People in flats and small houses want a mirror in the hall or bedroom that shows them from head to hip and hangs on a narrow strip of wall, beside a door or a wardrobe. We need a framed wall mirror, hung upright. It must lie flat on the wall and show no fixings from the front. Its frame takes knocks from bags and vacuum cleaners, and owners should be able to repair a scratch at home. The mirror pane's cut edges must be out of reach, and a broken pane must come out with one common hand tool and without harm to the frame.

It is used in dry, heated rooms, not bathrooms. The owner supplies the two wall screws.

The maker is a medium-sized furniture works. It saws, planes, routes, veneers, upholsters and lacquers, and buys from the usual trade suppliers of metalwork, castings, plastics, glass, textiles, fittings and packaging.

| Subject | Target or limit |
|---|---|
| Volume | 5,000 a year |
| Outside size | At most 500 mm wide and 1,000 mm high |
| Depth from the wall, all included | At most 25 mm |
| Clear mirror area | At least 330 x 700 mm |
| Mass | At most 5.5 kg |
| Wall screws | Two, level; 4 mm shank, pan head 8 mm across and 3 mm high, 3 mm gap between head and wall |
| Downward pull anywhere on the lower edge | 200 N, besides its own weight |
| Hand pressing on the glass while cleaning | 100 N, anywhere |
| Tug away from the wall at one hanging point | 100 N |
| Cost to make | Aim: 35 euros |

---

**What the wall and the hands ask**

A 500 mm strip of wall should still show some wall, so I make the mirror 450 mm wide, with 25 mm free on each side. Twice that gives a height of 900 mm.

Four load cases matter. A 200 N pull at one end of the lower edge puts slightly more than 200 N on the hanger above it, which stands a little further in. With half the weight of a 4.7 kg mirror, that hanger carries about 230 N. The same pull further along the lower edge bends the lower corners instead. A cleaning hand pushes the pane back against whatever holds it. A 100 N tug at one hanging point pulls the hanger against the head of its wall screw.

**A bare pane in a rebate**

The usual build has a pane, a backing board and staples. A 3 mm hardboard back would add 0.32 m² x 3 mm x 0.95 kg/dm³ = 0.9 kg and take the mirror just over its 5.5 kg limit. In a dry room the mirror's own backing paint is protection enough, so the board goes, and its cost with it. Nothing then holds the shards of a broken pane, so the glass is bought with a 0.1 mm safety film on its back. Gluing the pane in is cheaper still, but then a broken pane can't be changed cleanly.

The pane is 382 x 832 x 4 mm silvered float glass, 3.2 kg. Glass of 6 mm would bring the mirror to 6.3 kg. Glass of 3 mm would bend (4/3)³ = 2.4 times as much under a hand.

**Oak, 40 by 20**

Foil-wrapped board is cheaper, but a scratch through the foil can't be sanded out. Pine sands well but dents easily. Solid oak takes knocks and can be repaired, so I spend money there and save it on the fittings.

The clear width would allow members up to 60 mm wide. I use 40 mm: a 33 mm rear face, with room for the hardware, and a 7 mm front lip. The opening is then 370 x 820 mm. The 20 mm depth holds a 16 mm screw sunk by 0.2 mm, with 3.8 mm of oak over its tip. Oak and small parts weigh about 1.5 kg.

The grain runs round the opening, so the opening hardly changes with the seasons. The pane has 1 mm of room on each side when centred. It stands on the bottom rail, where it laps the lip by 7 mm; at the top it still laps by 5 mm.

**Corners that don't rely on end grain**

Half-laps are strong but show end grain on the outside. Mitres look right, but a plain one is mostly end grain and glues badly. I put two 8 x 30 mm beech dowels square across each mitre, 14 mm apart.

A 200 N pull is hardest on a corner when it acts a third of the way along the bottom rail. With rigid corners it gives 200 x 410 x 4/27 = 12 N·m at the nearer one. If the dowels take it alone, that is about 860 N along each, or 2.4 MPa on the 352 mm² of glued surface at each end. The holes are 16 mm deep, which leaves 1 mm for spare glue. At least 3.2 mm of oak remains between a dowel hole and the rebate.

**Holding the glass without squeezing it hard**

Clips on the rear face would hold the mirror off the wall. I use six discs, 20 mm across and 3 mm thick, sunk in round pockets: two on each stile and one on each rail. Each is centred on the rebate wall, half over oak and half over glass.

Float glass of 4 mm varies by 0.2 mm either way. A stiff disc straight on the glass would leave thin panes loose and strain against thick ones. So the disc screws down flat on its pocket floor, and a 2 mm foam pad on the lip opposite takes up the spread. The gap there is 1.3 mm, so the pad is squeezed by 35%, and by 25 to 45% over the glass tolerance. At an estimated 55 kPa on some 1,100 mm² of foam, the pads press with about 60 N, twice the pane's weight. Pad and disc face each other, so they don't bend the pane.

The screw stands 4.5 mm from the rebate wall, on the oak side, and clears the glass by at least 3 mm. Since it is off the disc's centre, the disc must swing to turn, and the pocket stops it after about 10 degrees.

Nylon discs would be kind to the backing paint, but a hand may put all its 100 N on the tip of one disc. That gives 100 x 14.5 / 18 = 80 MPa at the screw hole, too much for nylon. On a flat wall the disc comes to rest against the wall after 0.2 mm; a hollow wall gives less help. So the discs are zinc die castings, which yield only at about 200 MPa. The pane's safety film keeps the metal off the backing paint.

**Hanging flat on two screws**

Strap hangers on the surface would hold the frame off the wall. A keyhole routed straight into the oak costs nothing, but the skin over the screw head would have to be under 3 mm thick, with its grain along the slot, and would split easily. A stock steel keyhole plate, 59 x 14 x 2 mm, solves this. One sits in each stile, in a recess 2.2 mm deep, so the load goes straight into the long members.

The plates stand 417 mm apart. The 8 mm head enters a 10 mm opening, and the shank slides about 10 mm along a 4.5 mm slot to its end. Behind the plate there is 4.8 mm of room for the head. At 230 N the shank bears on the plate with 230 / (4 x 2) = 29 MPa.

**Making 5,000 a year**

All four members come from one oak moulding, about 13.5 km a year. They are mitred, then routed and bored from the back and the ends. Top and bottom rails are one part. The stiles differ only in the end at which the plate's seat lies.

The 30,000 discs justify a simple die-casting die. That asks for an even wall, 1 degree of draft on the rim, and hole and countersink along the pull. At 10,000 plates a year a stamping die of our own would not pay, so the plates are bought. Glass cut to size, foam tape, dowels and wood screws are bought too. The disc screws are 3 x 16 mm stainless, the plate screws 3.5 x 16 mm brass-plated steel.

**Order of assembly**

1. Glue each rail to one stile, to make two L shapes.
2. Push these together along the diagonal, where the remaining dowels are parallel. Clamp and check the diagonals.
3. Sand and varnish the glued frame, so that the mitres come out flush.
4. Screw in the keyhole plates, narrow slots toward the top.
5. Stick the pads on the lip and lower in the pane.
6. Lay in the discs and drive their screws in opposite pairs.

**Check against the brief**

- Outside size: met, 450 x 900 mm.
- Depth: met. The frame is 20 mm deep, and the 3 mm screw gap lets it stand up to 0.8 mm off the wall. Plates, discs and screw heads lie 0.2 mm below the rear face.
- Clear area: met, 370 x 820 mm.
- Mass: met, about 4.7 kg.
- Wall screws: met for their size, with 1 mm round the head at entry and 1 mm in front of it. The slots forgive only 0.5 mm of error in the spacing, and a drill can wander further however carefully the owner marks out. One side therefore needs a plate with a wider slot, which isn't in the model yet.
- 200 N downward: to be tested. The stresses above are low, but two dowels are all that backs up each glued mitre.
- 100 N on the glass: to be tested. With all of it on the tip of one disc, the zinc reaches 40% of its yield stress. The bending stress in the glass itself is still to be worked out, for a hand at the middle and at the corners.
- 100 N tug: to be tested. The plate has only 2 mm of steel on each side of the entry. If its screws merely support it, the stress there is 31 N x 14.5 mm / 2.7 mm³ = 170 MPa, and a hard tug may bow it. Soft steel can yield from 140 MPa, but at first only at the surface. The two strips together fold at 140 MPa x 4 mm x (2 mm)² / 4 = 560 N·mm, and the tug gives 31 N x 14.5 mm = 450 N·mm. So the stock plate can stay, if the test leaves it bowed by less than the 0.2 mm it is sunk.
- No visible fixings, covered glass edges: met for plates, discs, screws and edges. The pads stop 1 mm short of the lip's edge, but at a slant the mirror can reflect them. That stays open: narrower pads would show less but not vanish, so the buyer must agree to a glimpse of black foam, which I have yet to ask.
- Pane change: met, six screws and one screwdriver.
- Scratch repair: met, solid wood throughout.
- Dry rooms: met. Nothing is sealed, so damp rooms are ruled out.
- Cost: not costed. One moulding, one rail and no backing board serve it. The safety film and the die-casting die work against it. Suppliers' prices and our working times must be added up against the 35 euros before release.

Two compromises remain. The pane rests on pads, not on the oak, which leaves a 1.3 mm gap behind the lip between them. It also stands directly on the rebate wall, without setting blocks.

design.py (build123d, millimetres) builds the pieces and their assembly, and ends with product, the parts list, where each made piece names the folder of its shop programs. Its other words: bodies: what moves as one, the first standing still; joins: how the copies of a body hold; order: each copy with the way it comes from, and how far; stands: false if it is held, hung or bolted down; mounted: what a wall, door or bench holds; carries: the load of its use; yearly: how many are made in a year; spec: the ratings, loads, sizes and flows of such a product.

FILE: design.py
"""Oak-framed wall mirror. It hangs upright, with its back toward -y."""

from build123d import *


# Frame
WIDTH, HEIGHT, DEPTH = 450, 900, 20
FACE = 33  # rear face of a member, from the outside to the rebate wall
LIP = 7  # front lip that carries the glass
EDGE_R = 3  # rounded edges
EDGE_BREAK = 1  # chamfer on the rebate's rear edge
MITRE = 45
SINK = 0.2  # discs and plates lie below the rear face, clear of the wall

# Two fluted beech dowels cross each mitre
DOWEL_D, DOWEL_L, DOWEL_PLAY, DOWEL_CHAMFER = 8, 30, 0.05, 1
DOWEL_HOLE_DEPTH = DOWEL_L / 2 + 1
DOWELS_FROM_OUTSIDE = (18, 28)

# Pane: float glass, a mirror from the front; grey paint and a clear safety film cover the silver on its back
GLASS_T, GLASS_PLAY, ARRIS = 4, 1, 0.3
FILM_T = 0.1
PANE_T = GLASS_T + FILM_T
GLASS_W = WIDTH - 2 * (FACE + GLASS_PLAY)
GLASS_H = HEIGHT - 2 * (FACE + GLASS_PLAY)

# Retaining discs, centred on the rebate wall
DISC_D, DISC_R = 20, 1
DISC_T, DISC_DRAFT, DISC_HOLE_D = 3, 1, 3.4
DISC_OFFSET = 4.5  # the screw stands off centre, toward the wood
POCKET_D, POCKET_DEPTH = 21.5, DISC_T + SINK
DISC_PITCH = 400
RAIL_DISCS = (0,)
STILE_DISCS = (-DISC_PITCH / 2, DISC_PITCH / 2)

# A foam pad on the lip opposite each disc presses the pane against it, and takes up the glass's +-0.2
PAD_L, PAD_W, PAD_T, PAD_SQUEEZE = 40, 6, 2, 0.7
REBATE_DEPTH = POCKET_DEPTH + PANE_T + PAD_T - PAD_SQUEEZE

# Keyhole plates: stock cabinet fittings, for 4 mm wall screws with 8 mm heads
PLATE_L, PLATE_W = 59, 14
PLATE_T, PLATE_HOLE_D = 2, 4.8
PLATE_FROM_TOP = 98
PLATE_AT = HEIGHT / 2 - PLATE_FROM_TOP
PLATE_SCREWS = (-18, 18)
ENTRY_D, ENTRY_AT = 10, -3.5
SLOT_W, TRAVEL = 4.5, 10
SLOT_AT = ENTRY_AT + TRAVEL / 2
KEYHOLE_R = 1
RECESS_PLAY, RECESS_DEPTH = 0.4, PLATE_T + SINK
HEAD_ROOM_DEPTH = 7  # slot in the wood for the wall screw's head

# Countersunk wood screws (DIN 7505): 90 degree heads, twice the shank across
DISC_SCREW_D, PLATE_SCREW_D = 3, 3.5
HEAD_RIM = 0.1  # height of a head's rim, in shank diameters; the countersinks take it in
SCREW_L = 16
DISC_PILOT_D, PLATE_PILOT_D, PILOT_DEPTH = 2.1, 2.5, SINK + SCREW_L


def make_section(stock=0):
    """The moulding's profile: x runs inward from the outside, y = 0 is the rear face; stock is left in the rebate."""
    with BuildSketch() as section:
        Rectangle(FACE + LIP, DEPTH, align=(Align.MIN, Align.MAX))
        fillet(section.vertices(), EDGE_R)
        with Locations((FACE + stock, stock)):
            Rectangle(LIP, REBATE_DEPTH, align=(Align.MIN, Align.MAX), mode=Mode.SUBTRACT)
        chamfer(section.vertices().group_by(Axis.Y)[-1].sort_by(Axis.X)[-1], EDGE_BREAK + stock)
    return section.sketch


def mitre_plane(length, end):
    """The mitre at one end (-1 or 1) of a member, from its outer corner; z points out of the wood."""
    inward = Vector(0, 1).rotate(Axis.Z, end * MITRE)
    return Plane((end * length / 2, 0, -DEPTH / 2), x_dir=inward, z_dir=inward.rotate(Axis.Z, -end * 90))


def dowel_places(length):
    planes = [mitre_plane(length, end) for end in (-1, 1)]
    return [plane.location * Pos(y / plane.x_dir.Y, 0) for plane in planes for y in DOWELS_FROM_OUTSIDE]


def make_member(length, discs):
    """A mitred length of moulding along x: outside at y = 0, rear face at z = 0."""
    with BuildPart() as member:
        with BuildSketch(Plane.YZ):
            add(make_section())
        extrude(amount=length / 2, both=True)
        for end in (-1, 1):
            split(bisect_by=mitre_plane(length, end), keep=Keep.BOTTOM)
        with Locations(*dowel_places(length)):
            Hole(DOWEL_D / 2, DOWEL_HOLE_DEPTH)
        with Locations(*[(x, FACE) for x in discs]):
            Hole(POCKET_D / 2, POCKET_DEPTH)
            with Locations((0, -DISC_OFFSET)):
                Hole(DISC_PILOT_D / 2, PILOT_DEPTH)
    return member.part


def make_stile(up):
    """A long member with the seat of a keyhole plate; up (-1 or 1) is its top end along x."""
    with BuildPart() as stile:
        add(make_member(HEIGHT, STILE_DISCS))
        with BuildSketch():
            with Locations((up * PLATE_AT, FACE / 2)):
                SlotOverall(PLATE_L + 2 * RECESS_PLAY, PLATE_W + 2 * RECESS_PLAY)
        extrude(amount=-RECESS_DEPTH, mode=Mode.SUBTRACT)
        with BuildSketch():
            with Locations((up * (PLATE_AT + SLOT_AT), FACE / 2)):
                SlotCenterToCenter(TRAVEL, ENTRY_D)
        extrude(amount=-HEAD_ROOM_DEPTH, mode=Mode.SUBTRACT)
        with Locations(*[(up * (PLATE_AT + x), FACE / 2) for x in PLATE_SCREWS]):
            Hole(PLATE_PILOT_D / 2, PILOT_DEPTH)
    return stile.part


def make_rail():
    return make_member(WIDTH, RAIL_DISCS)


def make_left_stile():
    return make_stile(-1)


def make_right_stile():
    return make_stile(1)


def make_disc():
    """The face at z = 0 is screwed flat on the pocket floor, and the pane bears on its free half."""
    with BuildPart() as disc:
        with BuildSketch():
            Circle(DISC_D / 2)
        extrude(amount=DISC_T, taper=DISC_DRAFT)
        fillet(disc.edges().group_by(Axis.Z)[-1], DISC_R)
        with Locations((0, -DISC_OFFSET, DISC_T)):
            CounterSinkHole(DISC_HOLE_D / 2, (1 + HEAD_RIM) * DISC_SCREW_D, counter_sink_angle=90)
    return disc.part


def make_keyhole():
    with BuildSketch() as keyhole:
        with Locations((0, ENTRY_AT)):
            Circle(ENTRY_D / 2)
        with Locations((0, SLOT_AT)):
            SlotCenterToCenter(TRAVEL, SLOT_W, rotation=90)
        fillet(keyhole.vertices().filter_by_position(Axis.Y, ENTRY_AT + 1, ENTRY_AT + ENTRY_D / 2), KEYHOLE_R)
    return keyhole.sketch


def make_keyhole_plate():
    """The face at z = 0 lies on the wood; the narrow slot points up, along +y."""
    with BuildPart() as plate:
        with BuildSketch():
            SlotOverall(PLATE_L, PLATE_W, rotation=90)
            add(make_keyhole(), mode=Mode.SUBTRACT)
        extrude(amount=PLATE_T)
        with Locations(*[(0, y, PLATE_T) for y in PLATE_SCREWS]):
            CounterSinkHole(PLATE_HOLE_D / 2, (1 + HEAD_RIM) * PLATE_SCREW_D, counter_sink_angle=90)
    return plate.part


def make_pane():
    with BuildPart() as pane:
        Box(GLASS_W, GLASS_H, PANE_T, align=(Align.CENTER, Align.MIN, Align.MAX))
        chamfer(pane.edges(), ARRIS)
    return pane.part


def make_pad():
    """At its free thickness; the sticky face is at z = 0, and the edge at y = 0 lies along the rebate wall."""
    with BuildPart() as pad:
        Box(PAD_L, PAD_W, PAD_T, align=(Align.CENTER, Align.MIN, Align.MIN))
    return pad.part


def make_dowel():
    with BuildPart() as dowel:
        Cylinder((DOWEL_D - DOWEL_PLAY) / 2, DOWEL_L)  # without its glue flutes
        chamfer(dowel.edges().filter_by(GeomType.CIRCLE), DOWEL_CHAMFER)
    return dowel.part


def make_screw(d):
    """A countersunk wood screw with a cross recess; the top of its head is at z = 0."""
    rim = HEAD_RIM * d
    with BuildPart() as screw:
        with BuildSketch(Plane.XZ):
            Polygon((0, 0), (0, -SCREW_L), (0.1, -SCREW_L), (d / 2, 1.2 * d - SCREW_L),
                    (d / 2, -d / 2 - rim), (d, -rim), (d, 0), align=None)
        revolve(axis=Axis.Z)
        for plane in (Plane.XZ, Plane.YZ):
            with BuildSketch(plane):
                Polygon((-0.6 * d, 0), (-0.15 * d, -0.6 * d), (0.15 * d, -0.6 * d), (0.6 * d, 0), align=None)
            extrude(amount=d / 8, both=True, mode=Mode.SUBTRACT)
    return screw.part


# Places, on the frame's rear face
BACK = Pos(0, 0, HEIGHT / 2) * Rot(90, 0, 0)
BOTTOM, TOP = [BACK * Rot(0, 0, angle) * Pos(0, -HEIGHT / 2) for angle in (0, 180)]
RIGHT, LEFT = [BACK * Rot(0, 0, angle) * Pos(0, -WIDTH / 2) for angle in (90, 270)]
DOWELS = [side * place for side in (BOTTOM, TOP) for place in dowel_places(WIDTH)]
DISCS = [side * Pos(x, FACE) for side in (BOTTOM, TOP) for x in RAIL_DISCS]
DISCS += [side * Pos(x, FACE) for side in (LEFT, RIGHT) for x in STILE_DISCS]
PLATES = [BACK * Pos(side * (WIDTH - FACE) / 2, PLATE_AT) for side in (-1, 1)]

if __name__ == "__main__":
    rail, dowel, pad, disc, plate = make_rail(), make_dowel(), make_pad(), make_disc(), make_keyhole_plate()
    disc_screw, plate_screw = make_screw(DISC_SCREW_D), make_screw(PLATE_SCREW_D)
    assembly = Compound(children=[
        LEFT * make_left_stile(),  # Left stile-1
        RIGHT * make_right_stile(),  # Right stile-1
        BOTTOM * rail,  # Rail-1
        TOP * rail,  # Rail-2
        *[place * dowel for place in DOWELS],  # Dowel
        *[place * Pos(0, 0, -REBATE_DEPTH) * pad for place in DISCS],  # Glazing pad
        BOTTOM * Pos(0, FACE, -POCKET_DEPTH) * make_pane(),  # Mirror pane-1
        *[place * Pos(0, 0, -POCKET_DEPTH) * disc for place in DISCS],  # Retaining disc
        *[place * Pos(0, -DISC_OFFSET, -SINK) * disc_screw for place in DISCS],  # Disc screw
        *[place * Pos(0, 0, -RECESS_DEPTH) * plate for place in PLATES],  # Keyhole plate
        *[place * Pos(0, y, -SINK) * plate_screw for place in PLATES for y in PLATE_SCREWS],  # Plate screw
    ])


def copies(name, first, last):
    return [f"{name}-{n}" for n in range(first, last + 1)]


# Each corner: its rail, its stile and its dowels
CORNERS = [
    ("Rail-1", "Left stile-1", copies("Dowel", 1, 2)),
    ("Rail-1", "Right stile-1", copies("Dowel", 3, 4)),
    ("Rail-2", "Right stile-1", copies("Dowel", 5, 6)),
    ("Rail-2", "Left stile-1", copies("Dowel", 7, 8)),
]
PADS_ON = ["Rail-1", "Rail-2", "Left stile-1", "Left stile-1", "Right stile-1", "Right stile-1"]
BEHIND = [0, -1, 0]

product = {
    "name": "Oak-framed wall mirror",
    "yearly": 5000,
    "pieces": {
        "Left stile": {"folder": "left_stile", "material": "oak", "finish": "oak"},
        "Right stile": {"folder": "right_stile", "material": "oak", "finish": "oak"},
        "Rail": {"folder": "rail", "material": "oak", "finish": "oak"},
        "Retaining disc": {"folder": "retaining_disc", "material": "zinc alloy Zamak 5", "finish": "#a9acb0 metal"},
        "Keyhole plate": {"bought": f"keyhole hanger plate {PLATE_L} x {PLATE_W} x {PLATE_T}, brass-plated steel",
                          "material": "steel DC01", "finish": "brass"},
        "Glazing pad": {"bought": f"self-adhesive PE foam glazing tape {PAD_W} x {PAD_T}, {PAD_L} long",
                        "material": "foam", "finish": "black foam"},
        "Mirror pane": {"bought": f"silvered mirror glass {GLASS_W} x {GLASS_H} x {GLASS_T}, back painted grey, with {FILM_T} clear safety film",
                        "material": "glass", "finish": "#3e3f41 paint", "grams": round(GLASS_W * GLASS_H * (GLASS_T * 0.0025 + FILM_T * 0.00095))},
        "Dowel": {"bought": f"fluted beech dowel {DOWEL_D} x {DOWEL_L}", "material": "beech", "finish": "beech"},
        "Disc screw": {"bought": f"WOOD {DISC_SCREW_D}x{SCREW_L}", "finish": "stainless steel"},
        "Plate screw": {"bought": f"WOOD {PLATE_SCREW_D}x{SCREW_L}", "material": "cold-heading steel C10C", "finish": "brass"},
    },
    "bodies": {"frame": ["Left stile-1", "Right stile-1", "Rail-1", "Rail-2"]},
    "joins": [[rail, stile, "glue"] for rail, stile, _ in CORNERS]
    + [[dowel, member, "glue"] for *members, dowels in CORNERS for member in members for dowel in dowels]
    + [[pad, member, "glue"] for pad, member in zip(copies("Glazing pad", 1, 6), PADS_ON)]
    # The pane stands on the bottom rail, between the pads and the discs
    + [["Mirror pane-1", "Rail-1", "rests"]],
    "order": [
        {"put": ["Rail-1"]},
        {"put": copies("Dowel", 1, 2), "from": [-1, 0, 1], "travel": DOWEL_L},
        {"put": copies("Dowel", 3, 4), "from": [1, 0, 1], "travel": DOWEL_L},
        {"put": ["Left stile-1"], "from": [-1, 0, 1], "travel": 2 * DOWEL_L},
        {"group": "upper half", "steps": [
            {"put": ["Rail-2"]},
            {"put": copies("Dowel", 5, 6), "from": [1, 0, -1], "travel": DOWEL_L},
            {"put": copies("Dowel", 7, 8), "from": [-1, 0, -1], "travel": DOWEL_L},
            {"put": ["Right stile-1"], "from": [1, 0, -1], "travel": 2 * DOWEL_L},
        ]},
        {"put": ["@upper half"], "from": [1, 0, 1], "travel": 2 * DOWEL_L},
        {"put": copies("Keyhole plate", 1, 2), "from": BEHIND, "travel": DEPTH},
        {"put": copies("Plate screw", 1, 4), "from": BEHIND, "travel": 2 * SCREW_L},
        {"put": copies("Glazing pad", 1, 6), "from": BEHIND, "travel": DEPTH},
        {"put": ["Mirror pane-1"], "from": BEHIND, "travel": 2 * DEPTH},
        {"put": copies("Retaining disc", 1, 6), "from": BEHIND, "travel": DEPTH},
        {"put": copies("Disc screw", 1, 6), "from": BEHIND, "travel": 2 * SCREW_L},
    ],
    "stands": False,
    "mounted": copies("Keyhole plate", 1, 2),
    "carries": [{"on": ["Rail-1"], "newtons": 200}],
    "spec": {
        "size": [WIDTH, DEPTH, HEIGHT],
        "grams": 4700,
        "loads": [
            {"on": "Mirror pane-1", "newtons": 100, "way": BEHIND, "at": [0, POCKET_DEPTH + PANE_T, HEIGHT / 2]},  # a hand wipes the glass
            {"on": "Right stile-1", "newtons": 100, "way": [0, 1, 0], "at": [WIDTH / 2, DEPTH / 2, HEIGHT - PLATE_FROM_TOP]},  # a pull off the wall
        ],
    },
}
